We've been asked for a driven wheel with its motor inside the hub, 6.5-inch class, for serving and reception robots. The customer builds the chassis for one of the big robot makers and has to give up a few per cent on price every January, so he'll ask us for the same. He wants 20,000 a year at a factory cost under €45. We're a motor shop with a small toolroom that can't take on many new dies, and our winding machines take no wire above 1 mm.

Two wheels carry 120 kg, so 60 kg each. We need 5.5 N m all day at 200 rpm in rooms up to 40 °C, and 16 N m for a few seconds at low speed to climb a door sill. Staff push the robot by hand when it's off and guests sit beside it, so it has to roll freely and quietly. Floors get hosed, so IP65, and nobody will ever look after the wheel. Keep it under 3.3 kg without the lead. The servo driver is already chosen: 24 V, 15 A continuous, 30 A peak. It supplies 5 V, does the braking, and wants three commutation signals and a 1024-line incremental signal.

The axle stands still in his fork, 85 mm above the floor. The fork is two 5 mm steel plates, 88 mm apart inside, each with a slot 12.1 to 12.2 mm wide that opens downward. Both axle ends are M14 x 1.5, like his other wheels, but he only wants to tighten one nut; the other end just lies in its slot. The plate on the nut side has a window 9 mm wide, from 13 to 18 mm above the axle's centre, for something that stops the wheel dropping out when the robot is lifted. The lead has to leave outside that plate, clear of everything that turns.

# The design

## What the wheel carries and pushes

The axle height fixes the tyre at 170 mm across. At 200 rpm the robot does 1.78 m/s. The pull at the tread is 5.5 / 0.085 = 65 N, and 188 N at peak.

The weight is 60 kg, or 590 N. Turning on the spot adds a side force; I take half the weight, 295 N at the floor. That tips the wheel with 295 N × 85 mm = 25 N m.

## Choices that set the layout

| Question | Chosen | Alternative | Why it loses |
|---|---|---|---|
| Drive | Magnets turn the wheel directly | 10:1 planetary gear, motor of 0.55 N m at 2,000 rpm | A pushed robot would spin the motor ten times as fast; gears add noise and pieces |
| Rotor | Outside, air gap at 50 mm radius | Inside, gap at about 34 mm | Torque goes with radius squared: the core grows from 28 to about 60 mm, too long with bearings between the plates |
| Poles | 30 | 20 | The steel ring behind the magnets grows from 3 to 4.6 mm for the same field |
| Covers | One casting for both sides | Two castings | A second large die |
| Line signal | Reflective ring, read from one side | Head that straddles a disc | The cover could not go on straight along the axle |
| Tyre | Solid, bonded | Air-filled | Someone must look after it |

## Torque from a 28 mm core

The shear in the gap is 5.5 / (2π × 0.05² × 0.028) = 12.5 kPa, and 36 kPa at peak. The core has 27 teeth, each with its own coil; with 30 poles the winding factor is 0.945.

The magnets are 3 mm thick and the gap is 0.5 mm. A 1 mm gap would be easier to hold, but the field would fall from 3/3.5 to 3/4 of the magnet's own, about 12%. I take 0.85 T in the gap, a fundamental of 1.08 T.

Each coil has 16 turns of 0.95 mm wire, inside the winders' limit, so a phase has 144. The torque constant is 1.5√2 × 2 × 144 × 0.945 × 1.08 × 0.028 × 0.05 = 0.87 N m/A. Rated torque takes 6.3 A and peak 18.4 A.

At 200 rpm the back-EMF is about 15 V between lines, and the hot winding takes 6 V more: 21 V of the 24. Peak torque is only there at lower speed, which is where the sill needs it.

The magnets fill the ring but for their glue lines, so they space each other. The steel ring is shrunk into the aluminium rim with at most 0.08 mm of grip. Even that is gone at about 90 °C (113 mm × 9.8 × 10⁻⁶ × 72 K), so a fine knurl carries the torque when the warm rim lets go.

## Two bearings, one clamped end

The drive torque goes from magnets to rim to tyre, so the covers carry weight, side force and pull, but no torque. Each holds a 6002 bearing; their centres are 43 mm apart. The worse one sees 295 + 25,000 / 43 = 880 N, against a static rating of about 2.8 kN.

The nut-side bearing locates the wheel. Its inner ring is clamped to the axle's collar through a spacer and two washers, which fill the 18 mm from bearing to fork plate. At 45 N m the nut gives 45 / (0.2 × 0.014) = 16 kN. The hollow thread has 72 mm² at its root: 222 MPa in hardened and tempered C45. The other bearing floats on a wave washer, so heat and tolerances cannot load the pair.

Clamp friction at the plate is about 16 kN × 0.15 × 10 mm = 24 N m, above the 16 N m peak, so the flats do not rock in their slots. A hook on the outer washer stands in the fork's window.

The nut-side plate takes 590 / 2 + 25,000 / 93 = 565 N, since the plates' middles are 93 mm apart. Axle bending at the nut-side bearing is 565 N × 25 mm = 14 N m, or 45 MPa on a 15 mm journal with a 7.5 mm bore. If all 14 N m fell on the thinner clamped thread, they would add 93 MPa there; even then 222 + 93 = 315 MPa, or about 340 MPa with the twist from tightening, stays under the steel's yield of about 430 MPa.

## A lead through the axle

The windings stand still, so nothing wired turns. The 6 mm lead enters through the axle's end, passes under the bearing, and its wires come out by a 7 x 9 mm slot beside the stator carrier. Epoxy holds and seals it in the bore. Inside, the phases go to crimp splices and the signals to a Hall board over the coil ends. A four-wire link goes on through the carrier to the encoder board.

Three Hall latches sit three slots apart: 40° × 15 pole pairs = 600°, which is 120 electrical degrees short of two full turns. At 225 lines an inch, 1024 lines need a track of 18.4 mm radius, which clears the axle and fits on the cover's bearing boss.

## Hosed floors

Each cover has an O-ring, inside the screw circle so that screw holes need no seal, and a greased two-lip shaft seal. On the nut side the seal runs on the spacer, which has its own O-ring in its bore.

## Materials and processes at 20,000 a year

Rim, covers and carrier come to about 0.7 kg in aluminium. Iron would add over 1 kg and break the mass limit.

| Piece | Material | Process | What it asks of the shape |
|---|---|---|---|
| Rim, cover, stator carrier | Aluminium A380 | Die-cast, seats turned | Draft, even walls, seats reached in one holding |
| Lamination | M400-50A | Progressive die | Pegs that lock the stack in the die |
| Flux ring | S235 | Turned from tube, zinc plated | Plain bore with one lip |
| Tyre | Natural rubber | Moulded on the rim | Shallow, tapered grooves |
| Axle | C45 | Turned, milled, hardened, ground | Seats that step down toward the ends |
| Spacer | C45 | Turned from tube, hardened, ground | Both ends alike |
| End insulator | PA6-GF30 | Injection moulded | Parted at the core's face |
| Slot liner | PET | Die-cut, folded | One flat strip |
| Washer / tab washer | C45 / S355 | Stamped | Same keyed hole |
| Disc hub | 6061-T6 | Turned from tube | Pilot for the code disc |
| Two boards | FR4 | Etched, soldered | Flat arcs, each on two screws |

Bearings, seals, magnets, nut, screws, key, circlips and connectors are bought.

## Closing it, and opening it again

The stator is wound on its carrier, keyed to the axle and wired before the rotor comes near. The magnets pull hard sideways, so the rotor goes on in a press. A 15 mm thimble over the plain thread guards the seal and centres the bearing first. The nut-side cover, spacer, washers and nut follow, and the plugs last.

To open the wheel, take off the nut-side cover's screws and push on the plain end of the axle: the collar lifts the cover out.

## Check against the brief

| Target | Verdict |
|---|---|
| Fork, thread, axle height | Fork and thread met: 12 mm flats, M14 x 1.5, washer face 44 mm from the middle, hook 8 mm wide; height to be tested under load, as 85 mm is with the tyre unloaded |
| 60 kg | To be tested; with side force, bearings (880 N) and axle (about 340 MPa of 430 MPa, clamp included) hold by calculation, but tyre and covers are not calculated |
| 5.5 N m at 200 rpm, 24 V | To be tested; 6.3 A and 21 V hot by calculation, which leaves only 3 V for losses in the driver and a low battery |
| 16 N m | To be tested at low speed; 18.4 A of 30 A by calculation, but the teeth are close to saturation, so it may take more |
| 40 °C all day | To be tested; estimates are 115 °C in the stator and 100 °C at the boards, whose plugs are good for 105 °C |
| 1024 lines, three commutation signals | To be tested; the read head's pads, gap and temperature rating need confirming from its data sheet |
| IP65 | To be tested; there is no vent, so the seals see each change of pressure |
| Free and quiet rolling | To be tested; no gears, but two seals drag |
| Under 3.3 kg | Met by estimate: 2.95 kg, to be weighed |
| Lead outside the fork | Met: it leaves the axle 63 mm from the middle; the plate ends at 49 mm and the turning covers at 32.5 mm |
| Under €45, less each January | Neither is costed, and both need prices at 20,000 a year before release; one cover die, a stack locked in its die and no gearbox serve it |
| Few new dies | Not shown; three casting dies, two moulds, the lamination die, two washer dies and a liner cutter make nine tools, and our toolroom must settle which of them it can take on |
| No upkeep | Not shown; tyre and seal wear must be tested over the distance the customer expects, which he has to tell us |

I accept one trade-off: the 0.5 mm gap depends on cover spigots and bearing pockets running true within 0.03 mm. A worn tyre means a new rim, and that stays open: the tread must outlast the robot, or the tyre has to become replaceable.

One need is missed: with no brake, the robot will not stand on a slope without power, and I don't accept that, as it could roll into a guest. Before release, the chassis must get a parking brake that holds without power and that staff can let go to push the robot. For each per cent of slope it has to hold 120 × 9.81 × 0.01 = 12 N at the floor, and more if other wheels carry weight too. The customer has to tell us the steepest floor and the robot's full weight, and we have to settle with him where the brake and its release go. The model doesn't have this brake yet.

design.py (build123d, millimetres) builds the pieces and their assembly, and ends with product, the parts list, where each made piece names the folder of its shop programs. Its other words: bodies: what moves as one, the first standing still; joins: how the copies of a body hold; joints: a tree, each at 0 in the pose drawn; flexible: thin and springy; cables: drawn only; order: each copy with the way it comes from, and how far; show: about six seconds of the product at work; stands: false if it is held, hung or bolted down; mounted: what a wall, door or bench holds; part_of: the larger machine; in_place: wound, tied or threaded where it sits; carries: the load of its use; yearly: how many are made in a year; spec: the ratings, loads, sizes and flows of such a product; drives: what moves each axis; tools: tool points with their payload; tolerances: datums, sizes and fits that matter, by piece. Part 1 of 2:

FILE: design.py
"""6.5-inch hub servo wheel with a double-ended axle: 24 V, 30 poles, 27 slots, 1024-line encoder.

The axle and the stator stand still; magnets, rim, covers and tyre turn round them.
Pieces on the axle are built about Z, with z = 0 in the middle of the wheel and +Z toward the cable.
"""
from math import cos, degrees, pi, radians, sin, sqrt, tan

from build123d import *


# Tyre
TYRE_R, HALF_WIDTH = 85, 22.5
CROWN_R, SHOULDER_Z = 28, 21
BEAD_R, BEAD_HIGH = 74, 0.5  # the raised line round each sidewall
TREAD_REPEATS, TREAD_PHASE, TREAD_DEPTH = 12, 22, 1.25
TREAD = [  # a groove's width, and its path in (degrees round the tyre, mm over the crown from its middle)
    (2.0, [(0, 22.3), (5, 18.8), (10, 13.8), (14, 8)]),
    (2.2, [(10, 22), (12.5, 18.8), (15.5, 15.5)]),
    (2.2, [(18.5, 22.3), (19.8, 18), (22.5, 14.3), (27, 12.2), (31.5, 12)]),
    (2.2, [(23.5, 22.3), (24.8, 18.5), (27, 15.5)]),
    (2.0, [(5.5, 5.8), (10, 6.2), (15, 4.3), (19.5, 0.5)]),
    (2.0, [(21, 7.5), (22.5, 4.8), (23.5, 2)]),
]

# Rim
LIP_R, RECESS_R = 69.5, 65.5
WELL_R, WELL_Z, LIP_Z = 66.5, 16.5, 17.5  # the tyre's seat
RIM_BORE_R, JOINT_Z = 56.5, 19.5  # one H7 bore takes the flux ring and both spigots
ORING_RAMP = (0.4, 1.1)  # 20 degrees into the bore, ISO 3601-2
RIDGE_HIGH = 0.5  # stops the flux ring
CHANNEL_R, CHANNEL_Z = 60.5, 4.5  # the tyre fills a channel round the seat's middle
POCKET_R, POCKET_W, POCKET_FROM, POCKET_ARC, POCKET_FLOOR = 61.6, 4.6, 6.3, 20.5, 8.5
SCREWS, SCREW_R, SCREW_D, SCREW_LENGTH = 6, 60, 4, 10  # set with threadlocker
SCREW_TAP_DEPTH, SCREW_DRILL_D, SCREW_DRILL_DEPTH = 8.5, 3.3, 11
SCREW_HOLE_D, SCREW_SINK_D = 4.5, 9  # ISO 10642 M4
TORX_D, TORX_ROOT_D, TORX_FLUTE_R, TORX_DEPTH = 3.9, 2.8, 0.7, 1.5  # ISO 10664 T20

# Covers
COVER_R, DOME_FOOT_R, DOME_FACE_R, DOME_Z = 65.3, 55, 50, 32.5
AXLE_HOLE_R = 10.5
COVER_WALL, COVER_RIBS, RIB_W, RIB_HIGH, RIB_FILLET = 3, 6, 3, 2, 0.8
SPIGOT_R, SPIGOT_Z, SPIGOT_BORE_R = RIM_BORE_R - 0.02, 15, 53.2
ORING_CORD, ORING_Z, GROOVE_W, GROOVE_R = 1.5, 17.5, 2, 55.3  # O-ring 110 x 1.5
BEARING_BORE, BEARING_D, BEARING_W, BEARING_RACE_D = 15, 32, 9, 20.4  # 6002-2RS C3
BEARING_Z, BEARING_GRIP = 17, 0.02  # N7 in the cover, as the outer ring turns
JOURNAL_PLAY = 0.01  # g6: both inner rings slide on, so that no fitting force goes through the balls
BORE_CLIP_GROOVE_D, BORE_CLIP_GROOVE_W, BORE_CLIP_T = 33.7, 1.3, 1.2  # DIN 472 32 x 1.2
RACE_W, RACE_DEPTH = 3.6, 0.8
SEAL_D, SEAL_W, SEAL_FLOOR_Z = 28, 5, 31.3  # shaft seals 15 x 28 x 5 and 20 x 28 x 5
BOSS_R, BOSS_Z = 19.3, 13  # 2.7 of metal stands beyond the circlip's groove; DIN 472 asks 2.6
LEAD_IN = 0.5

# Rotor
POLES, AIR_GAP, MAGNET_T, MAGNET_ARC = 30, 0.5, 3, 11.95  # the magnets close the ring but for their glue lines, and so space each other
RING_GRIP, RING_LIP = 0.08, 0.8
RING_KNURL_Z = (3, 13)  # a fine straight knurl carries the torque when the warm rim lets go

# Stator
SLOTS, STATOR_R, STATOR_BORE_R = 27, 50, 28
STATOR_BORE_BAND = 0.04  # each way, on the diameter
SHEET, SHEETS = 0.5, 56
STACK_Z = SHEET * SHEETS / 2
SLOT_PITCH = 360 / SLOTS
TOOTH_W, SLOT_ROOT_R, SLOT_TOP, TIP_FROM, SLOT_MOUTH, HALL_MOUTH = 5, 1.5, 47.5, 48.8, 2.2, 4.3
HALL_SLOTS = (-3, 0, 3)  # 120 electrical degrees apart
TAB_W, TAB_HIGH, TAB_PLAY = 4, 0.8, 0.15
LOCK_TEETH, LOCK_D, LOCK_HIGH = (1, 7, 10, 16, 19, 25), 1.5, 0.25  # half-sheared pegs, which lock each sheet into the next
LOCK_GRIP = 0.02  # the die's button is so much wider than its punch, so each peg is tight in the next sheet's pit
PEG_TEETH, PEG_R, PEG_D, PEG_LENGTH = (4, 13, 22), 31.2, 2, 2.5
PEG_SLOT = 2.6  # three radial slots centre and clock an end insulator, however much it has shrunk
LINER_T, LINER_TOP = 0.25, 47.25
INSULATOR_T, INSULATOR_BORE_R, INSULATOR_R = 1.2, 29.2, 33.2
FLANGE_FROM, FLANGE_T, FLANGE_W = 47.3, 1.1, 6.8
POST_TEETH, POST_R, POST_D, POST_HOLE_D = (2, 24), 31.6, 4.4, 1.7
WIRE_D, WIRE_PITCH, COIL_FROM, LAYER_TURNS = 1, 1.02, 34.5, (13, 3)  # over the enamel
TAIL_TO, TAIL_BEND_R, TAIL_Z = 31.8, 1.5, (16.6, 18.5)
MAGNET_R = STATOR_R + AIR_GAP
RING_BORE_R = MAGNET_R + MAGNET_T

# Stator carrier
HUB_R, HUB_FROM, HUB_TO = 14, -11.5, 3.5
CARRIER_RIM_R, CARRIER_GRIP, CARRIER_WEB = 25, 0.08, 3.5
STOP_R, STOP_T = 29, 6
TAB_SLOT_FROM, TAB_SLOT_DRAFT = -15, 0.7
CARRIER_RIBS, WINDOW_ANGLES, WINDOW_R, WINDOW_D = 6, (0, 60, 180, 300), 19.5, 8.2
STUD_ANGLES, STUD_D, STUD_TAP_DEPTH, STUD_DRILL_DEPTH = (30, 150), 6.5, 5.8, 7

# Axle
AXLE_END, SHOULDER_END = 63, 38
THREAD_D, THREAD_PITCH, THREAD_FROM, FLATS = 14, 1.5, 41, 12  # M14 x 1.5, for a fork slot of 12.1 to 12.2
CENTRE_D, CENTRE_DEPTH = 4, 6
JOURNAL_RAMP = 1.4  # 20 degrees from the thread up to the journal, for the bearing and the seal's lips
COLLAR_D, WAVE_GAP, WAVE_FREE, WAVE_T = 20, 0.6, 1.1, 0.25
SHIM_D, SHIM_T = 21, 1  # DIN 988 15 x 21 x 1
SPACER_D, SPACER_LENGTH, SPACER_PLAY, SPACER_RAMP = 20, 12.5, 0.02, (0.4, 1)  # it ends 0.5 beyond the journal
SPACER_CORD, SPACER_GROOVE_D, SPACER_GROOVE_W = 1, 16.5, 1.4  # O-ring 14.5 x 1
SEAT_D, SEAT_GRIP = 17, 0.02  # the fit only centres the carrier; the key takes the torque, collar and circlip the thrust
CLIP_GROOVE_D, CLIP_GROOVE_W, CLIP_T = 16.2, 1.1, 1  # DIN 471 17 x 1
KEY_W, KEY_LENGTH, KEY_SEAT_DEPTH, KEYWAY_TO = 5, 14, 3, 10.8  # DIN 6885 A 5 x 5 x 14
BORE_D, BORE_TO = 7.5, 8
OUTLET_W, OUTLET_LENGTH, OUTLET_Z = 7, 9, 9.2
KEY_Z = (HUB_FROM + HUB_TO) / 2

# Washers and nut
WASHER_D, WASHER_T, WASHER_PLAY = 25, 3, 0.2
TAB_WASHER_D, TAB_WASHER_T = 26, 2.5
HOOK_W, HOOK_R, HOOK_BEND_R, HOOK_HIGH = 8, 15, 2, 7
NUT_AF, NUT_HIGH, NUT_FLANGE_D, NUT_FLANGE_T, NUT_TURN = 21, 13.5, 26, 2, -12  # 45 N m gives 16 kN: 165 MPa on the spacer's ends, 225 MPa in the hollow thread

# Encoder
# At rated torque in 40 C air the stator reaches about 115 C and the boards about 100 C: the head is good for 115 C, the plugs for 105 C.
TRACK_R, HEAD_ANGLE, HEAD_SIZE, HEAD_GAP = 18.4, 116, (4, 4, 1.05), 1.2  # 1024 lines at 225 lines an inch
DISC_D, DISC_BORE, DISC_T = 44, 32, 0.2
DISC_HUB_T, DISC_HUB_DEPTH, DISC_HUB_BORE, DISC_HUB_PLAY = 1.5, 1.9, 29, 0.03
BOARD_T = 1.2
DISC_Z = -BOSS_Z + DISC_HUB_T
ENCODER_Z = DISC_Z + DISC_T + HEAD_GAP + HEAD_SIZE[2] + BOARD_T  # the board's back, on the carrier's studs
ENCODER_BOARD_R, ENCODER_BOARD_ARC = (15, 24), 150
ENCODER_SOCKET_ANGLE = 60

# Hall board
HALL_Z, HALL_BOARD_R, HALL_BOARD_ARC = 20.3, (32.5, 50), 146
HALL_R, HALL_SIZE, HALL_LEG_PITCH, LEG_D, LEG_HOLE_D = 48.9, (1.5, 4.1, 3), 1.27, 0.4, 0.75
BEAD_ANGLE, BEAD_AT, BEAD_D, BEAD_LENGTH, BEAD_DROP, BEAD_LEG_PITCH = 14, 44, 1.3, 2.5, 3.6, 1.5
SOCKET_DEPTH, SOCKET_HIGH, SOCKET_AT, SOCKET_ANGLE = 5.35, 3.1, 40, 51  # Pico-Clasp side-entry sockets near the board's ends
PLUG_BACK = 1.5
TOP_SOCKET_SIZE = (6, 3, 4.7)  # Pico-Clasp top-entry socket, 4 ways

# Lead
CABLE_D, PHASE_D, SIGNAL_D, ENCODER_LEAD_D = 6, 1.8, 2.8, 1.8
GUARD_D, GUARD_LENGTH, GUARD_SEAMS = 8, 30, (10, 15)
SLEEVE_D, SLEEVE_BEND_R, SLEEVE_ARC, SLEEVE_STRAIGHT = 8.5, 20, 22, 33
SLEEVE_BULGE_AT, SLEEVE_BULGE_LENGTH, SLEEVE_BULGE = 10, 6, 0.4
JACKET_TO, POTTING_TO = 16.3, 61
GROMMET_WALL, GROMMET_DEPTH = 0.4, 7
SPLICE_D, SPLICE_LENGTH, SPLICE_ANGLE = 3.2, 10, 120
BUNDLE_R, BUNDLE_ANGLE = 21.5, 240  # where the signal wires are tied to the carrier
TIE_W, TIE_T, TIE_HEAD, TIE_SLOT = 2.5, 1, (4, 4, 3), (1.6, 3.2)
TIE_BEHIND, TIE_SWING, TIE_ON = 7.3, 30, 3.5  # the ties on the Hall board, from their sockets

UP = (Align.CENTER, Align.CENTER, Align.MIN)


def polar(r, angle, z=0.0):
    return Vector(r * cos(radians(angle)), r * sin(radians(angle)), z)


def tooth_angle(k):
    return (k + 0.5) * SLOT_PITCH


def outline(corners, plane=Plane.XY):
    """A face through corners (x, y), or (x, y, radius) where one is rounded."""
    with BuildSketch(plane) as sketch:
        Polygon(*[c[:2] for c in corners], align=None)
        for x, y, radius in (c for c in corners if len(c) == 3):
            fillet(sketch.vertices().sort_by_distance((x, y, 0))[0], radius)
    return sketch.sketch


def section(corners):
    """Half the section of a round piece, in (r, z)."""
    return outline(corners, Plane.XZ)


def both_sides(corners):
    return corners + [(c[0], -c[1], *c[2:]) for c in reversed(corners)]


def drilled(d, depth, point=118):
    """A drill's hole from z = 0 down."""
    return [(0, 0), (d / 2, 0), (d / 2, -depth), (0, -depth - d / 2 / tan(radians(point / 2)))]


# ---------------------------------------------------------------- what turns

def tread_groove(width, path, side):
    """Cross-sections of one groove along its path, square to the crown; it narrows and rises toward both ends."""
    line = Edge.make_spline([Vector(radians(a) * TYRE_R, side * s) for a, s in path])

    def on_crown(p, above=0.0):
        return polar(TYRE_R - CROWN_R + (CROWN_R + above) * cos(p.Y / CROWN_R), degrees(p.X / TYRE_R), (CROWN_R + above) * sin(p.Y / CROWN_R))

    cuts, count = [], 2 * len(path)
    for t in (k / count for k in range(count + 1)):
        p, size = line @ t, 0.6 + 0.4 * sin(pi * t)
        at, half = on_crown(p), width / 2 * size
        normal = on_crown(p, 1) - at
        across = normal.cross(on_crown(p + (line % t) * 0.01) - at).normalized()
        floor, top = at - normal * TREAD_DEPTH * size, at + normal * TREAD_DEPTH * size
        cuts.append(Face(Wire.make_polygon([floor - across * half * 0.35, floor + across * half * 0.35, top + across * half * 1.65, top - across * half * 1.65])))
    return cuts


def tyre_section():
    shoulder_r = TYRE_R - CROWN_R + sqrt(CROWN_R**2 - SHOULDER_Z**2)
    wall = HALF_WIDTH - BEAD_HIGH
    side = [*RIM_SEAT[::-1], (LIP_R, LIP_Z), (LIP_R, wall), (BEAD_R - BEAD_HIGH, wall), (BEAD_R, HALF_WIDTH), (shoulder_r - BEAD_HIGH, HALF_WIDTH), (shoulder_r, SHOULDER_Z)]
    body = outline(both_sides(side))
    with BuildSketch(Plane.XZ) as sketch:
        with BuildLine():
            crown = ThreePointArc((shoulder_r, SHOULDER_Z), (TYRE_R, 0), (shoulder_r, -SHOULDER_Z))
            Line(crown @ 0, crown @ 1)
        make_face()
        add(body)
    return sketch.sketch


def tread_grooves():
    """The two halves of the tread mirror each other, half a repeat apart."""
    repeat, grooves = 360 / TREAD_REPEATS, []
    for side, shift in ((1, 0), (-1, repeat / 2)):
        for width, path in TREAD:
            with BuildPart() as groove:
                loft(tread_groove(width, path, side))
            grooves += [Rot(0, 0, TREAD_PHASE + shift + k * repeat) * groove.part.solid() for k in range(TREAD_REPEATS)]
    return grooves


def make_tyre():
    """Vulcanised on to the rim, whose seat is blasted and primed."""
    grooves = tread_grooves()
    with BuildPart() as tyre:
        revolve(tyre_section(), Axis.Z)
        add(grooves, mode=Mode.SUBTRACT, clean=False)
    return tyre.part


RIM_SIDE = [(RIM_BORE_R, JOINT_Z - ORING_RAMP[1]), (RIM_BORE_R + ORING_RAMP[0], JOINT_Z), (RECESS_R, JOINT_Z), (RECESS_R, HALF_WIDTH),
            (LIP_R - 0.8, HALF_WIDTH), (LIP_R, HALF_WIDTH - 0.8), (LIP_R, LIP_Z)]
RIM_SEAT = [(WELL_R, WELL_Z, 1), (WELL_R, CHANNEL_Z + 0.8, 0.8), (CHANNEL_R, CHANNEL_Z, 1.5)]
RIM_RIDGE = [(RIM_BORE_R, -STACK_Z - 1.4), (RIM_BORE_R - RIDGE_HIGH, -STACK_Z - 0.3), (RIM_BORE_R - RIDGE_HIGH, -STACK_Z), (RIM_BORE_R, -STACK_Z)]


def rim_pockets(top=JOINT_Z):
    """Two cored pockets between each pair of screw bosses, from both faces."""
    draft = 3
    with BuildSketch(Plane.XY.offset(top)) as mouth:
        SlotArc(Edge.make_circle(POCKET_R, start_angle=0, end_angle=POCKET_ARC), POCKET_W + 2 * (top - JOINT_Z) * tan(radians(draft)))
    with BuildPart() as pocket:
        extrude(mouth.sketch, POCKET_FLOOR - top, taper=draft)
        fillet(pocket.faces().sort_by(Axis.Z)[0].edges(), 1)
    starts = [k * 360 / SCREWS + a for k in range(SCREWS) for a in (POCKET_FROM, 360 / SCREWS - POCKET_FROM - POCKET_ARC)]
    return [Rot(flip, 0, 0) * Rot(0, 0, a) * pocket.part for a in starts for flip in (0, 180)]


def make_rim():
    pockets = rim_pockets()
    with BuildPart() as tapped:
        revolve(section(drilled(SCREW_DRILL_D, SCREW_DRILL_DEPTH, 140)), Axis.Z)
        with Locations((0, 0, -SCREW_TAP_DEPTH)):
            Cylinder(SCREW_D / 2, SCREW_TAP_DEPTH, align=UP)
    with BuildPart() as rim:
        revolve(section(both_sides(RIM_SIDE + RIM_SEAT) + RIM_RIDGE), Axis.Z)
        add(pockets, mode=Mode.SUBTRACT)
        with Locations(Plane.XY.offset(JOINT_Z), Plane.XY.reverse().offset(JOINT_Z)), PolarLocations(SCREW_R, SCREWS):
            add(tapped.part, mode=Mode.SUBTRACT)
    return rim.part


RING_R, RING_TOP = RIM_BORE_R + RING_GRIP / 2, STACK_Z + RING_LIP
FLUX_RING = [(RING_BORE_R + 0.3, -STACK_Z), (RING_R - 0.2, -STACK_Z), (RING_R, -STACK_Z + 0.6), (RING_R, RING_TOP - 0.3), (RING_R - 0.3, RING_TOP),
             (RING_BORE_R - RING_LIP, RING_TOP), (RING_BORE_R - RING_LIP, STACK_Z), (RING_BORE_R, STACK_Z), (RING_BORE_R, -STACK_Z + 0.3)]


def make_flux_ring():
    """Back iron of the magnets, which stop against its lip."""
    with BuildPart() as ring:
        revolve(section(FLUX_RING), Axis.Z)
    return ring.part


def make_magnet():
    """The chamfered end leads it in between its neighbours, and the rotor over the stator."""
    back = RING_BORE_R - 0.03  # glue line
    with BuildPart() as magnet:
        revolve(section([(MAGNET_R, -STACK_Z), (back, -STACK_Z), (back, STACK_Z), (MAGNET_R, STACK_Z)]), Axis.Z, MAGNET_ARC)
        chamfer(magnet.edges().group_by(Axis.Z)[-1], LEAD_IN)
    return magnet.part


CEILING_Z = DOME_Z - COVER_WALL
POCKET_FLOOR_Z = BEARING_Z + BEARING_W
BEARING_SEAT_R, SEAL_SEAT_R = (BEARING_D - BEARING_GRIP) / 2, SEAL_D / 2
COVER_DOME = [(DOME_FACE_R, DOME_Z, 2), (DOME_FOOT_R, HALF_WIDTH, 1.5)]
COVER_INSIDE = [(SPIGOT_BORE_R - 0.3, JOINT_Z, 2), (DOME_FACE_R - 1.8, CEILING_Z, 2), (BOSS_R + 0.8, CEILING_Z, 1.5)]
COVER_SPIGOT = [(SPIGOT_R, JOINT_Z), (SPIGOT_R, ORING_Z + GROOVE_W / 2), (GROOVE_R, ORING_Z + GROOVE_W / 2), (GROOVE_R, ORING_Z - GROOVE_W / 2),
                (SPIGOT_R, ORING_Z - GROOVE_W / 2), (SPIGOT_R, SPIGOT_Z + LEAD_IN), (SPIGOT_R - LEAD_IN, SPIGOT_Z), (SPIGOT_BORE_R, SPIGOT_Z)]
COVER_BORES = [(BEARING_SEAT_R + 0.2, BOSS_Z), (BEARING_SEAT_R, BOSS_Z + 0.3), (BEARING_SEAT_R, POCKET_FLOOR_Z), (SEAL_SEAT_R + 0.3, POCKET_FLOOR_Z),
               (SEAL_SEAT_R, POCKET_FLOOR_Z + LEAD_IN), (SEAL_SEAT_R, SEAL_FLOOR_Z), (AXLE_HOLE_R, SEAL_FLOOR_Z), (AXLE_HOLE_R, DOME_Z - 0.6), (AXLE_HOLE_R + 0.6, DOME_Z)]
BORE_CLIP_Z = BEARING_Z - BORE_CLIP_GROOVE_W


def cast_rib(wall_z, high, r_from, r_to):
    """A drafted rib along +X that hangs from a wall, round at tip and root."""
    root = RIB_W / 2 + high * tan(radians(10))
    half = [(RIB_W / 2, wall_z - high, RIB_FILLET), (root, wall_z, RIB_FILLET), (root + 1, wall_z), (root + 1, wall_z + 1)]
    with BuildPart() as rib:
        extrude(outline(half + [(-c[0], *c[1:]) for c in reversed(half)], Plane.YZ.offset(r_from)), r_to - r_from, dir=(1, 0, 0))
    return rib.part


def cover_ribs():
    """Low ribs under the dome, from the bearing boss to the dome's wall."""
    rib = cast_rib(CEILING_Z, RIB_HIGH, BOSS_R - 1, DOME_FACE_R)
    return [Rot(0, 0, k * 360 / COVER_RIBS) * rib for k in range(COVER_RIBS)]


def make_cover():
    """One casting for both sides. The mouth of its bearing pocket takes a circlip on the cable side, and the code disc's hub on the plain side."""
    ribs = cover_ribs()
    with BuildPart() as cover:
        edge = [(COVER_R - 0.3, HALF_WIDTH), (COVER_R, HALF_WIDTH - 0.3), (COVER_R, JOINT_Z + LEAD_IN), (COVER_R - LEAD_IN, JOINT_Z)]
        revolve(section(COVER_DOME + edge + COVER_SPIGOT + COVER_INSIDE + [(BOSS_R, BOSS_Z)] + COVER_BORES), Axis.Z)
        add(ribs)
        with Locations((0, 0, BORE_CLIP_Z)):
            Cylinder(BORE_CLIP_GROOVE_D / 2, BORE_CLIP_GROOVE_W, align=UP, mode=Mode.SUBTRACT)
        with Locations((0, 0, HALF_WIDTH)), PolarLocations(SCREW_R, SCREWS):
            CounterSinkHole(SCREW_HOLE_D / 2, SCREW_SINK_D / 2, HALF_WIDTH - JOINT_Z, 90)
    return cover.part


DISC_HUB_R, DISC_HUB_END = BEARING_SEAT_R - DISC_HUB_PLAY / 2, -DISC_HUB_T - DISC_HUB_DEPTH
DISC_HUB = [(DISC_HUB_BORE / 2, DISC_HUB_END), (DISC_HUB_R - 0.2, DISC_HUB_END), (DISC_HUB_R, DISC_HUB_END + 0.3), (DISC_HUB_R, -DISC_HUB_T), (DISC_D / 2, -DISC_HUB_T),
            (DISC_D / 2, 0), (DISC_BORE / 2 - 0.02, 0), (DISC_BORE / 2 - 0.02, 0.5), (DISC_BORE / 2 - 0.3, 0.8), (DISC_HUB_BORE / 2, 0.8)]


def make_disc_hub():
    """It slips into the mouth of the bearing pocket and is bonded to the boss's face; its pilot centres the code disc."""
    with BuildPart() as hub:
        revolve(section(DISC_HUB), Axis.Z)
    return hub.part


def tube(d, bore, length):
    with BuildPart() as piece:
        with BuildSketch():
            Circle(d / 2)
            Circle(bore / 2, mode=Mode.SUBTRACT)
        extrude(amount=length)
    return piece.part


def make_code_disc():
    return tube(DISC_D, DISC_BORE, DISC_T)


def raceway(r):
    """Where the two halves of a bearing meet; the balls go with the outer half"""
    return [(r - RACE_DEPTH * deep, (BEARING_W + RACE_W * along) / 2) for deep, along in ((0, 1), (1, 0.5), (1, -0.5), (0, -1))]


def make_bearing_inner():
    race, r = BEARING_RACE_D / 2, BEARING_BORE / 2
    with BuildPart() as ring:
        revolve(section([(r, 0.3), (r, BEARING_W - 0.3), (r + 0.3, BEARING_W), (race, BEARING_W), *raceway(race), (race, 0), (r + 0.3, 0)]), Axis.Z)
    return ring.part


def make_bearing_outer():
    with BuildPart() as ring:
        race, r = BEARING_RACE_D / 2 + 0.03, BEARING_D / 2
        revolve(section([(race, 0.4), (r - 2, 0.4), (r - 2, 0), (r, 0, 0.3), (r, BEARING_W, 0.3), (r - 2, BEARING_W), (r - 2, BEARING_W - 0.4), (race, BEARING_W - 0.4), *raceway(race)]), Axis.Z)
    return ring.part


def make_bore_clip():
    """With the pocket's floor, it holds the cable-side outer ring both ways."""
    r = BORE_CLIP_GROOVE_D / 2
    with BuildPart() as clip:
        with BuildSketch():
            Circle(r)
            with Locations((0.7, 0)):
                Circle(r - 2.5, mode=Mode.SUBTRACT)
            with PolarLocations(r - 3, 2, start_angle=-20, angular_range=80):
                Circle(2.2)
                Circle(1.25, mode=Mode.SUBTRACT)
            with Locations((r, 0)):
                Rectangle(r, 5, mode=Mode.SUBTRACT)
        extrude(amount=-BORE_CLIP_T)
    return clip.part


def make_seal_case(shaft_d):
    """The steel case of a shaft seal; its closed side faces outward."""
    r, inner = SEAL_D / 2, shaft_d / 2 + 0.7
    with BuildPart() as case:
        revolve(section([(inner, SEAL_W), (r, SEAL_W, 0.6), (r, 0), (r - 0.5, 0), (r - 0.5, SEAL_W - 0.5), (inner, SEAL_W - 0.5)]), Axis.Z)
    return case.part


def make_seal_lip(shaft_d):
    """One lip faces the bearing, and one faces dirt and water; the room between them is packed with grease."""
    r, shaft, top = SEAL_D / 2 - 0.5, shaft_d / 2, SEAL_W - 0.5
    inner_lip = [(shaft + 1.1, 0.6), (shaft + 0.4, 0.6), (shaft - 0.15, 1.2), (shaft - 0.15, 1.5), (shaft + 0.7, 2.6)]
    outer_lip = [(shaft + 0.7, 3.4), (shaft - 0.1, top), (shaft - 0.1, top + 0.3), (shaft + 0.2, top + 0.3), (shaft + 0.6, top)]
    with BuildPart() as lip:
        revolve(section([(r, top), (r, 0.2), (r - 0.7, 0.2), (r - 0.7, top - 0.9), (shaft + 1.4, top - 0.9), *inner_lip, *outer_lip]), Axis.Z)
    return lip.part


def make_oring(middle_r, cord):
    with BuildPart() as ring:
        Torus(middle_r, cord / 2)
    return ring.part


def make_cover_screw():
    head = (SCREW_SINK_D - SCREW_D) / 2
    with BuildPart() as screw:
        revolve(section([(0, 0), (SCREW_SINK_D / 2 - 0.2, 0), (SCREW_SINK_D / 2 - 0.2, -0.2), (SCREW_D / 2, -head), (SCREW_D / 2, 0.4 - SCREW_LENGTH),
                         (SCREW_D / 2 - 0.4, -SCREW_LENGTH), (0, -SCREW_LENGTH)]), Axis.Z)
        with BuildSketch():
            Circle(TORX_D / 2)
            with PolarLocations(TORX_ROOT_D / 2 + TORX_FLUTE_R, 6):
                Circle(TORX_FLUTE_R, mode=Mode.SUBTRACT)
        extrude(amount=-TORX_DEPTH, mode=Mode.SUBTRACT)
    return screw.part


# ---------------------------------------------------------------- what stands still

# The cable-side bearing locates the wheel: the nut clamps its inner ring to the axle's collar, through washers and spacer.
# The plain-side bearing floats on a wave washer, and the plain end lies unclamped in its slot of the fork.
JOURNAL_R = (BEARING_BORE - JOURNAL_PLAY) / 2


def axle_end(side):
    """From the journal out to the end of the thread, in (r, z)."""
    thread = THREAD_D / 2
    corners = [(JOURNAL_R, SHOULDER_END - JOURNAL_RAMP), (thread, SHOULDER_END), (thread, AXLE_END - 1), (thread - 1, AXLE_END)]
    return [(r, side * z) for r, z in corners]


SEAT_R, SEAT_TO = (SEAT_D + SEAT_GRIP) / 2, WAVE_GAP + SHIM_T - BEARING_Z
AXLE_CABLE_END = [(COLLAR_D / 2, BEARING_Z - 0.3), (COLLAR_D / 2 - 0.3, BEARING_Z), (JOURNAL_R, BEARING_Z), *axle_end(1)]
AXLE_PLAIN_END = [(COLLAR_D / 2, HUB_TO + 0.3), (COLLAR_D / 2 - 0.3, HUB_TO), (SEAT_R, HUB_TO), (SEAT_R, SEAT_TO + 0.8), (SEAT_R - 0.3, SEAT_TO), (JOURNAL_R, SEAT_TO), *axle_end(-1)]


def make_axle():
    with BuildPart() as axle:
        revolve(section([(0, -AXLE_END), *AXLE_PLAIN_END[::-1], *AXLE_CABLE_END, (0, AXLE_END)]), Axis.Z)
        revolve(section([(CLIP_GROOVE_D / 2, HUB_FROM), (COLLAR_D, HUB_FROM), (COLLAR_D, HUB_FROM - CLIP_GROOVE_W), (CLIP_GROOVE_D / 2, HUB_FROM - CLIP_GROOVE_W)]), Axis.Z, mode=Mode.SUBTRACT)
        # The cable bore, with a broken mouth, and the centre hole of the plain end
        revolve(section([(r, AXLE_END + z) for r, z in drilled(BORE_D, AXLE_END - BORE_TO, 140)]), Axis.Z, mode=Mode.SUBTRACT)
        revolve(section([(r, -AXLE_END - z) for r, z in drilled(CENTRE_D, CENTRE_DEPTH, 140)]), Axis.Z, mode=Mode.SUBTRACT)
        chamfer(axle.faces().sort_by(Axis.Z)[-1].edges().sort_by(SortBy.LENGTH)[0], LEAD_IN)
        chamfer(axle.faces().sort_by(Axis.Z)[0].edges().sort_by(SortBy.LENGTH)[0], LEAD_IN)
        with Locations(*[(x * (FLATS + THREAD_D) / 2, 0, z * (AXLE_END + SHOULDER_END) / 2) for x in (-1, 1) for z in (-1, 1)]):
            Box(THREAD_D, THREAD_D, AXLE_END - SHOULDER_END, mode=Mode.SUBTRACT)
        with BuildSketch(Plane.YZ.offset(KEY_SEAT_DEPTH - SEAT_D / 2)):
            with Locations((0, KEY_Z)):
                SlotOverall(KEY_LENGTH, KEY_W, rotation=90)
        extrude(amount=-KEY_W, mode=Mode.SUBTRACT)
        with BuildSketch(Plane.YZ):
            with Locations((0, OUTLET_Z)):
                SlotOverall(OUTLET_LENGTH, OUTLET_W, rotation=90)
        extrude(amount=-COLLAR_D, mode=Mode.SUBTRACT)
    return axle.part


SPACER_BORE_R = (BEARING_BORE + SPACER_PLAY) / 2
SPACER_END = [(SPACER_BORE_R, SPACER_LENGTH / 2 - 0.3), (SPACER_BORE_R + 0.3, SPACER_LENGTH / 2), (SPACER_D / 2 - SPACER_RAMP[0], SPACER_LENGTH / 2), (SPACER_D / 2, SPACER_LENGTH / 2 - SPACER_RAMP[1])]
WASHER_Z = POCKET_FLOOR_Z + SPACER_LENGTH


def make_spacer():
    """It takes the nut's load to the bearing's inner ring, and is the hard track of the cable-side seal. Both ends are alike."""
    with BuildPart() as spacer:
        revolve(section(both_sides(SPACER_END)), Axis.Z)
        Cylinder(SPACER_GROOVE_D / 2, SPACER_GROOVE_W, mode=Mode.SUBTRACT)
    return spacer.part


def make_shim():
    """The wave washer's seat."""
    return tube(SHIM_D, BEARING_BORE + 0.1, SHIM_T)


def make_key():
    with BuildPart() as key:
        with BuildSketch(Plane.YZ):
            SlotOverall(KEY_LENGTH, KEY_W, rotation=90)
        extrude(amount=-KEY_W)
    return key.part


def make_circlip():
    with BuildPart() as clip:
        with BuildSketch():
            with Locations((-0.5, 0)):
                Circle(CLIP_GROOVE_D / 2 + 1.8)
            with Locations((CLIP_GROOVE_D / 2 + 1.6, -2.6), (CLIP_GROOVE_D / 2 + 1.6, 2.6)):
                Circle(2)
                Circle(0.85, mode=Mode.SUBTRACT)
            Circle(CLIP_GROOVE_D / 2, mode=Mode.SUBTRACT)
            with Locations((CLIP_GROOVE_D / 2, 0)):
                Rectangle(8, 1.6, mode=Mode.SUBTRACT)
        extrude(amount=-CLIP_T)
    return clip.part


def make_wave_washer():
    """Three waves, drawn at their free height. In their gap they press on the floating bearing with 25 N, which takes the play out of both."""
    thick, swing = WAVE_T, (WAVE_FREE - WAVE_T) / 2
    rims = [Edge.make_spline([polar(r, a, swing * cos(radians(3 * a)) - thick / 2) for a in range(0, 360, 15)], periodic=True) for r in (BEARING_BORE / 2 + 0.4, COLLAR_D / 2)]
    with BuildPart() as washer:
        extrude(Face.make_surface_from_curves(*rims), thick, dir=(0, 0, 1))
    return washer.part


CARRIER_R = STATOR_BORE_R + CARRIER_GRIP / 2
CARRIER_WELLS = [  # between hub and rim, with 2 degrees of draft: cable side, plain side
    [(HUB_R, HUB_TO), (HUB_R + 0.1, CARRIER_WEB / 2, 0.8), (CARRIER_RIM_R, CARRIER_WEB / 2, 1), (CARRIER_RIM_R + 0.5, STACK_Z)],
    [(CARRIER_RIM_R + 0.7, -STACK_Z - STOP_T), (CARRIER_RIM_R, -CARRIER_WEB / 2, 1), (HUB_R + 0.1, -CARRIER_WEB / 2, 1), (HUB_R - 0.4, HUB_FROM)],
]


# A tie's place has its lead along Y, and z = 0 on the face that the lead lies on.
SPLICE_TIE = Rot(0, 0, SPLICE_ANGLE) * Pos(WINDOW_R, 0, CARRIER_WEB / 2)
BUNDLE_TIE = Rot(0, 0, BUNDLE_ANGLE) * Pos(BUNDLE_R, 0, CARRIER_WEB / 2)


def tie_slots(wide):
    """The two slots for a tie round something so wide."""
    with BuildSketch() as slots:
        with GridLocations(wide + TIE_SLOT[0], 0, 2, 1):
            SlotOverall(TIE_SLOT[1] + 0.6, TIE_SLOT[0], rotation=90)
    return slots.sketch


def carrier_studs(top=ENCODER_Z):
    """Ribs on the plain side of the web; two of them carry the studs of the encoder board."""
    rib = cast_rib(-CARRIER_WEB / 2, RIB_HIGH, HUB_R - 1.5, CARRIER_RIM_R + 1.5)
    with BuildPart() as stud:
        with BuildSketch():
            with Locations((WINDOW_R, 0)):
                Circle(STUD_D / 2 - ENCODER_Z * tan(radians(2)))
        extrude(amount=top, taper=2)
    return [Rot(0, 0, (k + 0.5) * 360 / CARRIER_RIBS) * rib for k in range(CARRIER_RIBS)] + [Rot(0, 0, a) * stud.part for a in STUD_ANGLES]


def carrier_openings():
    """All cast: the windows, the slots for the ties, and the slot that clocks the core by its tabs."""
    slots = [place * Pos(0, 0, -CARRIER_WEB) * tie_slots(wide) for place, wide in ((SPLICE_TIE, 2 * SPLICE_D), (BUNDLE_TIE, SIGNAL_D))]
    with BuildPart() as openings:
        with Locations(*[polar(WINDOW_R, a, -CARRIER_WEB / 2) for a in WINDOW_ANGLES]):
            Cone(WINDOW_D / 2, WINDOW_D / 2 + 0.3, CARRIER_WEB, align=UP)
        for pair in slots:
            extrude(pair, CARRIER_WEB + 1, taper=-2)
            extrude(pair, -1, taper=-2)
        with BuildSketch(Plane.XY.offset(TAB_SLOT_FROM)):
            with Locations((TAB_HIGH + TAB_PLAY - STATOR_BORE_R, 0)):
                RectangleRounded(TAB_W, TAB_W + TAB_PLAY, 0.5, align=(Align.MAX, Align.CENTER))
        extrude(amount=STACK_Z + 1 - TAB_SLOT_FROM, taper=-TAB_SLOT_DRAFT)
    return openings.solids()


def make_carrier():
    studs, openings, bore = carrier_studs(), carrier_openings(), SEAT_D / 2
    with BuildPart() as tapped:
        revolve(section([(r, -z) for r, z in drilled(2.5, STUD_DRILL_DEPTH, 140)]), Axis.Z)
        Cylinder(1.5, STUD_TAP_DEPTH, align=UP)
    with BuildPart() as carrier:
        rim = [(CARRIER_R - 0.3, STACK_Z), (CARRIER_R, STACK_Z - 0.6), (CARRIER_R, -STACK_Z), (STOP_R, -STACK_Z), (STOP_R, -STACK_Z - STOP_T)]
        hub = [(bore + 0.3, HUB_FROM), (bore, HUB_FROM + 0.3), (bore, HUB_TO - LEAD_IN), (bore + LEAD_IN, HUB_TO)]
        revolve(section(hub + CARRIER_WELLS[0] + rim + CARRIER_WELLS[1]), Axis.Z)
        add(studs)
        add(openings, mode=Mode.SUBTRACT)
        with Locations(*[polar(WINDOW_R, a, ENCODER_Z) for a in STUD_ANGLES]):
            add(tapped.part, mode=Mode.SUBTRACT)
        with BuildSketch():
            Rectangle(KEYWAY_TO, KEY_W, align=(Align.MAX, Align.CENTER))
        extrude(amount=STACK_Z, both=True, mode=Mode.SUBTRACT)
    return carrier.part


HALF_SLOT = radians(SLOT_PITCH / 2)
SLOT_APEX = TOOTH_W / 2 / sin(HALF_SLOT)  # where the flanks of two teeth would meet


def slot_corners(k):
    """The slot between two parallel teeth, lying along +X; those of the Hall sensors have a wider mouth."""
    mouth = (HALL_MOUTH if k in [h % SLOTS for h in HALL_SLOTS] else SLOT_MOUTH) / 2
    top = (SLOT_TOP - SLOT_APEX) * tan(HALF_SLOT)
    neck = SLOT_TOP + (TIP_FROM - SLOT_TOP) * (top - mouth) / (top - SLOT_MOUTH / 2)
    return [(SLOT_APEX, 0, SLOT_ROOT_R)] + both_sides([(SLOT_TOP, top, 0.3), (neck, mouth, 0.3), (STATOR_R + 0.5, mouth)])


LOCKS = [polar(PEG_R, tooth_angle(k)) for k in LOCK_TEETH]


def make_lamination():
    slots = [Rot(0, 0, k * SLOT_PITCH) * outline(slot_corners(k)) for k in range(SLOTS)]
    with BuildPart() as lamination:
        with BuildSketch():
            Circle(STATOR_R)
            Circle(STATOR_BORE_R, mode=Mode.SUBTRACT)
            with Locations((-STATOR_BORE_R, 0)):
                RectangleRounded(2 * TAB_HIGH, TAB_W, 0.3)
            add(slots, mode=Mode.SUBTRACT)
            with PolarLocations(PEG_R, len(PEG_TEETH), start_angle=tooth_angle(PEG_TEETH[0])):
                SlotOverall(PEG_SLOT, PEG_D, mode=Mode.SUBTRACT)
        extrude(amount=SHEET)
        with Locations(*LOCKS):
            Cylinder((LOCK_D + LOCK_GRIP) / 2, SHEET + LOCK_HIGH, align=UP)
            Cylinder(LOCK_D / 2, LOCK_HIGH, align=UP, mode=Mode.SUBTRACT)
    return lamination.part


def make_slot_liner():
    """A strip of film, folded round the slot's root."""
    def flank(inset, side):
        length = LINER_TOP - SLOT_APEX
        return (SLOT_APEX + length * cos(HALF_SLOT) + inset * sin(HALF_SLOT), side * (length * sin(HALF_SLOT) - inset * cos(HALF_SLOT)))

    with BuildPart() as liner:
        extrude(outline([(SLOT_APEX, 0, SLOT_ROOT_R), flank(0, 1), flank(LINER_T, 1), (SLOT_APEX + LINER_T / sin(HALF_SLOT), 0, SLOT_ROOT_R - LINER_T), flank(LINER_T, -1), flank(0, -1)]), STACK_Z, both=True)
    return liner.part


CAP_R = TOOTH_W / 2 + LINER_T


def make_end_insulator():
    """A ring with a half-round cap and a flange for each tooth. The Hall board lies on the flanges and two posts."""
    high = HALL_Z - STACK_Z
    with BuildPart() as cap:
        with BuildSketch(Plane.YZ.offset(INSULATOR_R - 0.8)):
            Circle(CAP_R)
            split(bisect_by=Plane.XZ, keep=Keep.BOTTOM)
        extrude(amount=FLANGE_FROM + 0.5 - INSULATOR_R + 0.8)
        with BuildSketch():
            with Locations((FLANGE_FROM + FLANGE_T / 2, 0)):
                Rectangle(FLANGE_T, FLANGE_W)
        extrude(amount=high, taper=0.7)
    with BuildPart() as insulator:
        with BuildSketch():
            Circle(INSULATOR_R)
            Circle(INSULATOR_BORE_R, mode=Mode.SUBTRACT)
            with Locations(*LOCKS):
                Circle(LOCK_D / 2 + 0.2, mode=Mode.SUBTRACT)
        extrude(amount=INSULATOR_T)
        with PolarLocations(0, SLOTS, start_angle=tooth_angle(0)):
            add(cap.part)
        with Locations(*[polar(POST_R, tooth_angle(k)) for k in POST_TEETH]):
            Cone(POST_D / 2 + 0.1, POST_D / 2, high, align=UP)
            Cylinder(POST_HOLE_D / 2, high, align=UP, mode=Mode.SUBTRACT)
        with Locations(*[polar(PEG_R, tooth_angle(k), -PEG_LENGTH) for k in PEG_TEETH]):
            Cone(PEG_D / 2 - 0.2, PEG_D / 2 - 0.05, PEG_LENGTH, align=UP)
    return insulator.part


LAYER_AT = (CAP_R + WIRE_D / 2 + 0.02, CAP_R + WIRE_D / 2 + 0.02 + sqrt(WIRE_D**2 - WIRE_PITCH**2 / 4))


def coil_tail_wire(x, layer):
    """A coil's start (layer 0) or finish (layer 1): it rises from the turn at x and bends toward the axle."""
    y, z = (-LAYER_AT[0], LAYER_AT[1])[layer], TAIL_Z[layer]
    with BuildPart() as tail:
        with BuildLine() as path:
            FilletPolyline((x, y, STACK_Z - 1), (x, y, z), (TAIL_TO, y, z), radius=TAIL_BEND_R)
        with BuildSketch(Plane.XY.offset(STACK_Z - 1)):
            with Locations((x, y)):
                RegularPolygon(WIRE_D / 2 - 0.05, 6)
        sweep(path=path.line)
    return tail.part


def make_coil():
    """Flyer-wound round a tooth along +X: thirteen turns outward, and three back in their grooves. The last turn has a lane of 1.3 past the next coil."""
    first, second = LAYER_TURNS
    under = first - second - 1

    def turns(start, stop, layer):  # by half pitches; the turns lie close and are drawn as one pack
        return [(COIL_FROM + k / 2 * WIRE_PITCH, LAYER_AT[layer] + WIRE_D / 2 - 0.12 * ((k + layer) % 2)) for k in range(start, stop + 1)]

    last = 2 * first - 2
    skin, inner = turns(-1, 2 * under, 0) + turns(2 * under, last, 1) + turns(last, last + 1, 0), LAYER_AT[0] - WIRE_D / 2
    pack = outline([*skin, (skin[-1][0], inner), (skin[0][0], inner)], Plane.XY.offset(STACK_Z))
    tails = [coil_tail_wire(COIL_FROM, 0), coil_tail_wire(COIL_FROM + (under + 0.5) * WIRE_PITCH, 1)]
    with BuildPart() as coil:
        revolve(pack, Axis((0, 0, STACK_Z), (1, 0, 0)), 180)
        extrude(pack, 2 * STACK_Z, dir=(0, 0, -1))
        add(Rot(180, 0, 0) * coil.part)
        add(tails)
    return coil.part


def make_splice():
    """Closed at one end; its wires go in at +Y."""
    with BuildPart() as splice:
        Cylinder(SPLICE_D / 2, SPLICE_LENGTH, rotation=(90, 0, 0))
        chamfer(splice.edges().filter_by(GeomType.CIRCLE), 0.3)
    return splice.part


# Four splices lie in one pack, two on two: the three phases open toward the axle's outlet, the star point the other way.
PHASE_SPLICES = [SPLICE_TIE * Pos(x * SPLICE_D, 0, z * SPLICE_D) for x, z in ((-0.5, 0.5), (-0.5, 1.5), (0.5, 0.5))]
STAR_SPLICE = SPLICE_TIE * Pos(SPLICE_D / 2, 0, 1.5 * SPLICE_D) * Rot(0, 0, 180)


def make_tie(d, across, wall, head_below):
    """A cable tie, drawn tight round a square pack of leads or splices, each d thick, and through both slots of the wall that they lie on."""
    half, top, round_r = across * d / 2, across * d, d / 2 - 0.05

    def loop(out):
        return outline([(-half - out, -wall - out), (half + out, -wall - out), (half + out, top + out, round_r + out), (-half - out, top + out, round_r + out)], Plane.XZ)

    below, beside = Pos(0, 0, -wall - TIE_HEAD[0] / 2 - 0.1) * Rot(0, 90, 0), Pos(half + TIE_HEAD[0] / 2 + 0.1, 0, TIE_HEAD[2] / 2 + 0.1)
    band = loop(TIE_T) - loop(0)
    with BuildPart() as tie:
        with Locations(below if head_below else beside):
            Box(*TIE_HEAD)
            Box(TIE_HEAD[0] - 2 * TIE_T, TIE_W + 0.1, TIE_HEAD[2], mode=Mode.SUBTRACT)
        extrude(band, TIE_W / 2, both=True)
    return tie.part


def sector(radii, middle, arc, corner=1.5):
    with BuildSketch() as sketch:
        Circle(radii[1])
        Circle(radii[0], mode=Mode.SUBTRACT)
        Polygon((0, 0), *[tuple(polar(3 * radii[1], middle + arc * k))[:2] for k in (-0.5, 0, 0.5)], align=None, mode=Mode.INTERSECT)
        fillet(sketch.vertices(), corner)
    return sketch.sketch


HALL_PLACES = [Rot(0, 0, k * SLOT_PITCH) * Pos(HALL_R, 0) for k in HALL_SLOTS]
BEAD_PLACE = Rot(0, 0, BEAD_ANGLE) * Pos(BEAD_AT, 0)
POSTS = [polar(POST_R, tooth_angle(k)) for k in POST_TEETH]
SIGNAL_SOCKET = Rot(0, 0, -SOCKET_ANGLE) * Pos(SOCKET_AT, 0)  # a socket's mouth faces its own -Y
LINK_SOCKET = Rot(0, 0, SOCKET_ANGLE) * Pos(SOCKET_AT, 0) * Rot(0, 0, 180)
SIGNAL_TIE, LINK_TIE = [socket * Pos(0, -TIE_BEHIND) * Rot(0, 0, side * TIE_SWING) * Pos(0, -TIE_ON) for socket, side in ((SIGNAL_SOCKET, -1), (LINK_SOCKET, 1))]


def hall_board_face():
    arc = sector(HALL_BOARD_R, 0, HALL_BOARD_ARC)
    slots = [SIGNAL_TIE * tie_slots(SIGNAL_D), LINK_TIE * tie_slots(ENCODER_LEAD_D)]
    with BuildSketch() as sketch:
        add(arc)
        with Locations(*POSTS):
            Circle(2.8)
        fillet([v for v in sketch.vertices() if min((Vector(v) - p).length for p in POSTS) < 3 and abs(Vector(v).length - HALL_BOARD_R[0]) < 0.01], 1)
        add(slots, mode=Mode.SUBTRACT)
    return sketch.sketch


def make_hall_board():
    face = hall_board_face()
    with BuildPart() as board:
        with BuildSketch():
            add(face)
            with Locations(*POSTS):
                Circle(1.2, mode=Mode.SUBTRACT)
            with Locations(*HALL_PLACES), GridLocations(0, HALL_LEG_PITCH, 1, 3):
                Circle(LEG_HOLE_D / 2, mode=Mode.SUBTRACT)
            with Locations(BEAD_PLACE), GridLocations(BEAD_LEG_PITCH, 0, 2, 1):
                Circle(LEG_HOLE_D / 2, mode=Mode.SUBTRACT)
        extrude(amount=BOARD_T)
    return board.part


# The encoder board is turned over about Y, so that the read head faces the code disc.
STUDS = [polar(WINDOW_R, a) for a in STUD_ANGLES]
HEAD_PLACE = Rot(0, 0, 180 - HEAD_ANGLE) * Pos(TRACK_R, 0)
ENCODER_SOCKET = Rot(0, 0, 180 - ENCODER_SOCKET_ANGLE) * Pos(WINDOW_R, 0)


def encoder_board_face():
    return sector(ENCODER_BOARD_R, 90, ENCODER_BOARD_ARC)


def make_encoder_board():
    face = encoder_board_face()
    with BuildPart() as board:
        with BuildSketch():
            add(face)
            with Locations(*STUDS):
                Circle(1.6, mode=Mode.SUBTRACT)
        extrude(amount=BOARD_T)
    return board.part


def make_hall_sensor():
    """TO-92S, legs up and chamfered face to the magnets, so that its supply leg lies at +Y and its output at -Y; z = 0 is the end of the stack."""
    with BuildPart() as sensor:
        with Locations((0, 0, -HALL_SIZE[2])):
            Box(*HALL_SIZE, align=UP)
        chamfer(sensor.edges().filter_by(Axis.Z).group_by(Axis.X)[-1], LEAD_IN)
        with GridLocations(0, HALL_LEG_PITCH, 1, 3):
            Box(LEG_D, LEG_D, HALL_Z - STACK_Z + BOARD_T + 0.4, align=UP)
    return sensor.part


def make_thermistor():
    """It hangs from the Hall board, bedded in varnish between the ends of two coils; z = 0 is the board's underside."""
    with BuildPart() as bead:
        with Locations((0, 0, -BEAD_DROP)):
            Cylinder(BEAD_D / 2, BEAD_LENGTH, rotation=(0, 90, 0))
        fillet(bead.edges().filter_by(GeomType.CIRCLE), 0.25)
        with Locations((0, 0, -BEAD_DROP)), GridLocations(BEAD_LEG_PITCH, 0, 2, 1):
            Cylinder(LEG_D / 2, BEAD_DROP + BOARD_T + 0.4, align=UP)
    return bead.part


def make_read_head():
    """Lamp and detector lie in line along X, which is radial."""
    with BuildPart() as head:
        Box(*HEAD_SIZE, align=UP)
        with Locations((0, 0, HEAD_SIZE[2] - 0.1)), GridLocations(1.8, 0, 2, 1):
            Box(1.4, 2.4, 0.1, align=UP, mode=Mode.SUBTRACT)
    return head.part

def make_side_socket(ways):
    with BuildPart() as socket:
        Box(ways + 2, SOCKET_DEPTH, SOCKET_HIGH, align=UP)
        with Locations((0, -SOCKET_DEPTH / 2, SOCKET_HIGH / 2)):
            Box(ways + 0.7, 7, 1.9, mode=Mode.SUBTRACT)
        with Locations((0, -SOCKET_DEPTH / 2, SOCKET_HIGH / 2 + 0.6)):
            Box(ways + 1.3, 7, 0.6, mode=Mode.SUBTRACT)  # keyways
    return socket.part


def make_side_plug(ways):
    """z = 0 is the board; its nose stands in the socket."""
    with BuildPart() as plug:
        with Locations((0, -SOCKET_DEPTH / 2, SOCKET_HIGH / 2)):
            Box(ways + 0.7, 3.5, 1.9, align=(Align.CENTER, Align.MIN, Align.CENTER))
            Box(ways + 2, PLUG_BACK, SOCKET_HIGH - 0.1, align=(Align.CENTER, Align.MAX, Align.CENTER))
        with Locations((0, -SOCKET_DEPTH / 2, SOCKET_HIGH / 2 + 0.6)):
            Box(ways + 1.2, 3.3, 0.5, align=(Align.CENTER, Align.MIN, Align.CENTER))
    return plug.part


def make_top_socket():
    long, wide, high = TOP_SOCKET_SIZE
    with BuildPart() as socket:
        Box(long, wide, high, align=UP)
        with Locations((0, 0, 1)):
            Box(long - 1, wide - 1, high, align=UP, mode=Mode.SUBTRACT)
        with Locations((0, wide / 2, 1)):
            Box(2, 2, high, align=UP, mode=Mode.SUBTRACT)  # keyway
    return socket.part


def make_top_plug():
    long, wide, high = TOP_SOCKET_SIZE
    with BuildPart() as plug:
        with Locations((0, 0, 1)):
            Box(long - 1, wide - 1, high + PLUG_BACK - 1, align=UP)
        with Locations((0, wide / 2 - 0.5, 1)):
            Box(1.9, 1, high, align=UP)
    return plug.part


def make_pan_screw(d, length, head_d, head_high, tip):
    with BuildPart() as screw:
        revolve(section([(0, head_high), (head_d / 4, head_high), (head_d / 2, head_high * 0.4), (head_d / 2, 0), (d / 2, 0), (d / 2, tip - length), (max(d / 2 - tip, 0.2), -length), (0, -length)]), Axis.Z)
        with BuildSketch(Plane.XY.offset(head_high)):
            RegularPolygon(d / 3, 6, major_radius=False)
        extrude(amount=-1, mode=Mode.SUBTRACT)
    return screw.part


def flatted_hole():
    with BuildSketch() as hole:
        Circle((THREAD_D + WASHER_PLAY) / 2)
        Rectangle(FLATS + WASHER_PLAY, 2 * THREAD_D, mode=Mode.INTERSECT)
    return hole.sketch


def make_washer():
    """It bears on the spacer, and gives the fork a face to be clamped against."""
    hole = flatted_hole()
    with BuildPart() as washer:
        with BuildSketch():
            Circle(WASHER_D / 2)
            add(hole, mode=Mode.SUBTRACT)
        extrude(amount=WASHER_T)
    return washer.part


def make_tab_washer():
    """Keyed on the flats. The fork goes between it and the nut, and takes the torque on the flats; the hook keeps the axle in the fork's slot."""
    hole, t = flatted_hole(), TAB_WASHER_T
    hook = outline([(TAB_WASHER_D / 2 - 2, 0), (HOOK_R + t, 0, HOOK_BEND_R + t), (HOOK_R + t, HOOK_HIGH), (HOOK_R, HOOK_HIGH), (HOOK_R, t, HOOK_BEND_R), (TAB_WASHER_D / 2 - 2, t)], Plane.YZ)
    with BuildPart() as washer:
        with BuildSketch():
            Circle(TAB_WASHER_D / 2)
            add(hole, mode=Mode.SUBTRACT)
        extrude(amount=t)
        extrude(hook, HOOK_W / 2, both=True)
    return washer.part


def make_nut():
    bore, corner = THREAD_D / 2, NUT_AF / sqrt(3)
    with BuildPart() as nut:
        with BuildSketch():
            RegularPolygon(NUT_AF / 2, 6, major_radius=False, rotation=30)
        extrude(amount=NUT_HIGH)
        revolve(section([(NUT_AF / 2 - 0.3, NUT_HIGH), (corner + 1, NUT_HIGH), (corner + 1, NUT_HIGH - 1.7)]), Axis.Z, mode=Mode.SUBTRACT)
        revolve(section([(0, 0), (NUT_FLANGE_D / 2, 0, 0.4), (NUT_FLANGE_D / 2, NUT_FLANGE_T, 0.8), (bore + 2, NUT_FLANGE_T + 2.2), (0, NUT_FLANGE_T + 2.2)]), Axis.Z)
        revolve(section([(0, 0), (bore + 0.6, 0), (bore, 0.6), (bore, NUT_HIGH - 0.6), (bore + 0.6, NUT_HIGH), (0, NUT_HIGH)]), Axis.Z, mode=Mode.SUBTRACT)
    return nut.part


def make_potting():
    """It anchors and seals the whole length of jacket that lies in the axle. It is injected at the outlet, and rises to the mouth."""
    return tube(BORE_D, CABLE_D, POTTING_TO - JACKET_TO)


def make_grommet():
    """It lines the axle's outlet, on past the edge where this meets the bore; z = 0 is the underside of its flange."""
    with BuildPart() as grommet:
        with BuildSketch():
            SlotOverall(OUTLET_LENGTH, OUTLET_W)
        extrude(amount=-GROMMET_DEPTH)
        with BuildSketch():
            SlotOverall(OUTLET_LENGTH + 2, OUTLET_W + 2)
        extrude(amount=2 * GROMMET_WALL)
        with BuildSketch():
            SlotOverall(OUTLET_LENGTH - 2 * GROMMET_WALL, OUTLET_W - 2 * GROMMET_WALL)
        extrude(amount=GROMMET_DEPTH, both=True, mode=Mode.SUBTRACT)
    return grommet.part


def make_cable_guard():
    """A snug glass-braid sleeve that keeps the lead from chafing on the fork."""
    with BuildPart() as guard:
        add(tube(GUARD_D, CABLE_D, GUARD_LENGTH))
        chamfer(guard.edges().filter_by(GeomType.CIRCLE).group_by(SortBy.RADIUS)[-1], 0.3)
        with Locations(*[(0, 0, z) for z in GUARD_SEAMS]):
            Torus(GUARD_D / 2, 0.15, mode=Mode.SUBTRACT)
    return guard.part


def along_sleeve(angle):
    return Pos(SLEEVE_BEND_R, 0) * Rot(0, angle, 0) * Pos(-SLEEVE_BEND_R, 0)


def make_sleeve():
    """Shrunk on to the lead, whose bend it follows."""
    r, bulge_from, bulge_to = SLEEVE_D / 2, SLEEVE_BULGE_AT - SLEEVE_BULGE_LENGTH / 2, SLEEVE_BULGE_AT + SLEEVE_BULGE_LENGTH / 2
    wall = [(CABLE_D / 2, 0), (r, 0), (r, bulge_from), (r + SLEEVE_BULGE, SLEEVE_BULGE_AT, 4), (r, bulge_to), (r, SLEEVE_STRAIGHT), (CABLE_D / 2, SLEEVE_STRAIGHT)]
    with BuildPart() as straight:
        revolve(section(wall), Axis.Z)
    with BuildPart() as sleeve:
        with BuildSketch():
            Circle(r)
            Circle(CABLE_D / 2, mode=Mode.SUBTRACT)
        revolve(axis=Axis((SLEEVE_BEND_R, 0, 0), (0, 1, 0)), revolution_arc=SLEEVE_ARC)
        with Locations(along_sleeve(SLEEVE_ARC)):
            add(straight.part)
    return sleeve.part


def make_signal_plug():
    """Twelve ways at 3 mm pitch, with a latch; it lies along +X, its wires at x = 0."""
    with BuildPart() as plug:
        with Locations((3.5, 0)):
            Box(7, 18.9, 6.9, align=UP)
        with Locations((10.5, 0, 3.45)):
            with Locations(*[(0, 3 * k - 7.5, z) for k in range(6) for z in (-1.5, 1.5)]):
                Box(7, 2.5, 2.5)
        with Locations((2, 0, 6.9)):
            Box(2, 3.4, 1.5, align=UP)
        with Locations((6.5, 0, 8.4)):
            Box(11, 3.4, 1, align=UP)
    return plug.part


def make_phase_terminal():
    """An insulated 4 mm bullet terminal along +X."""
    with BuildPart() as terminal:
        revolve(outline([(0, 0), (0, 2.8), (11, 2.8), (12, 1.7), (14, 1.7), (14.5, 2), (21, 2, 1.5), (21, 0)]), Axis.X)
    return terminal.part


# ---------------------------------------------------------------- wiring

WHEEL = Location((0, 0, TYRE_R), (90, 0, 0))  # the cable side faces -Y
OTHER_SIDE = Rot(180, 0, 0)
HALL_BOARD = Pos(0, 0, HALL_Z)
HALL_TOP = Pos(0, 0, HALL_Z + BOARD_T)
ENCODER_BOARD = Pos(0, 0, ENCODER_Z) * Rot(0, 180, 0)
ENCODER_BACK = ENCODER_BOARD * ENCODER_SOCKET * Rot(180, 0, 0)

GUARD_FROM, GUARD_WAY = Vector(-7.5, -81.5, 73), Vector(-0.29, -0.33, -0.9).normalized()
SLEEVE = Plane(GUARD_FROM + GUARD_WAY * (GUARD_LENGTH + 0.6), x_dir=GUARD_WAY.cross(Vector(-1, -0.3, 0)).cross(GUARD_WAY), z_dir=GUARD_WAY).location
BREAKOUT = Vector(30, -165, CABLE_D / 2)  # where the jacket ends
SIGNAL_PLUG_AT = Vector(BREAKOUT.X + 45, BREAKOUT.Y - 12, 0)
TERMINALS_AT = [Vector(BREAKOUT.X + 50, BREAKOUT.Y + 5 + 8 * k, 2.8) for k in range(3)]


def placed(place, *point):
    return (place * Pos(*point)).position


def through(d, finish, stops):
    return {"d": d, "finish": finish, "through": [["axle", [round(v, 2) for v in at], [round(v, 3) for v in way]] for at, way in stops]}
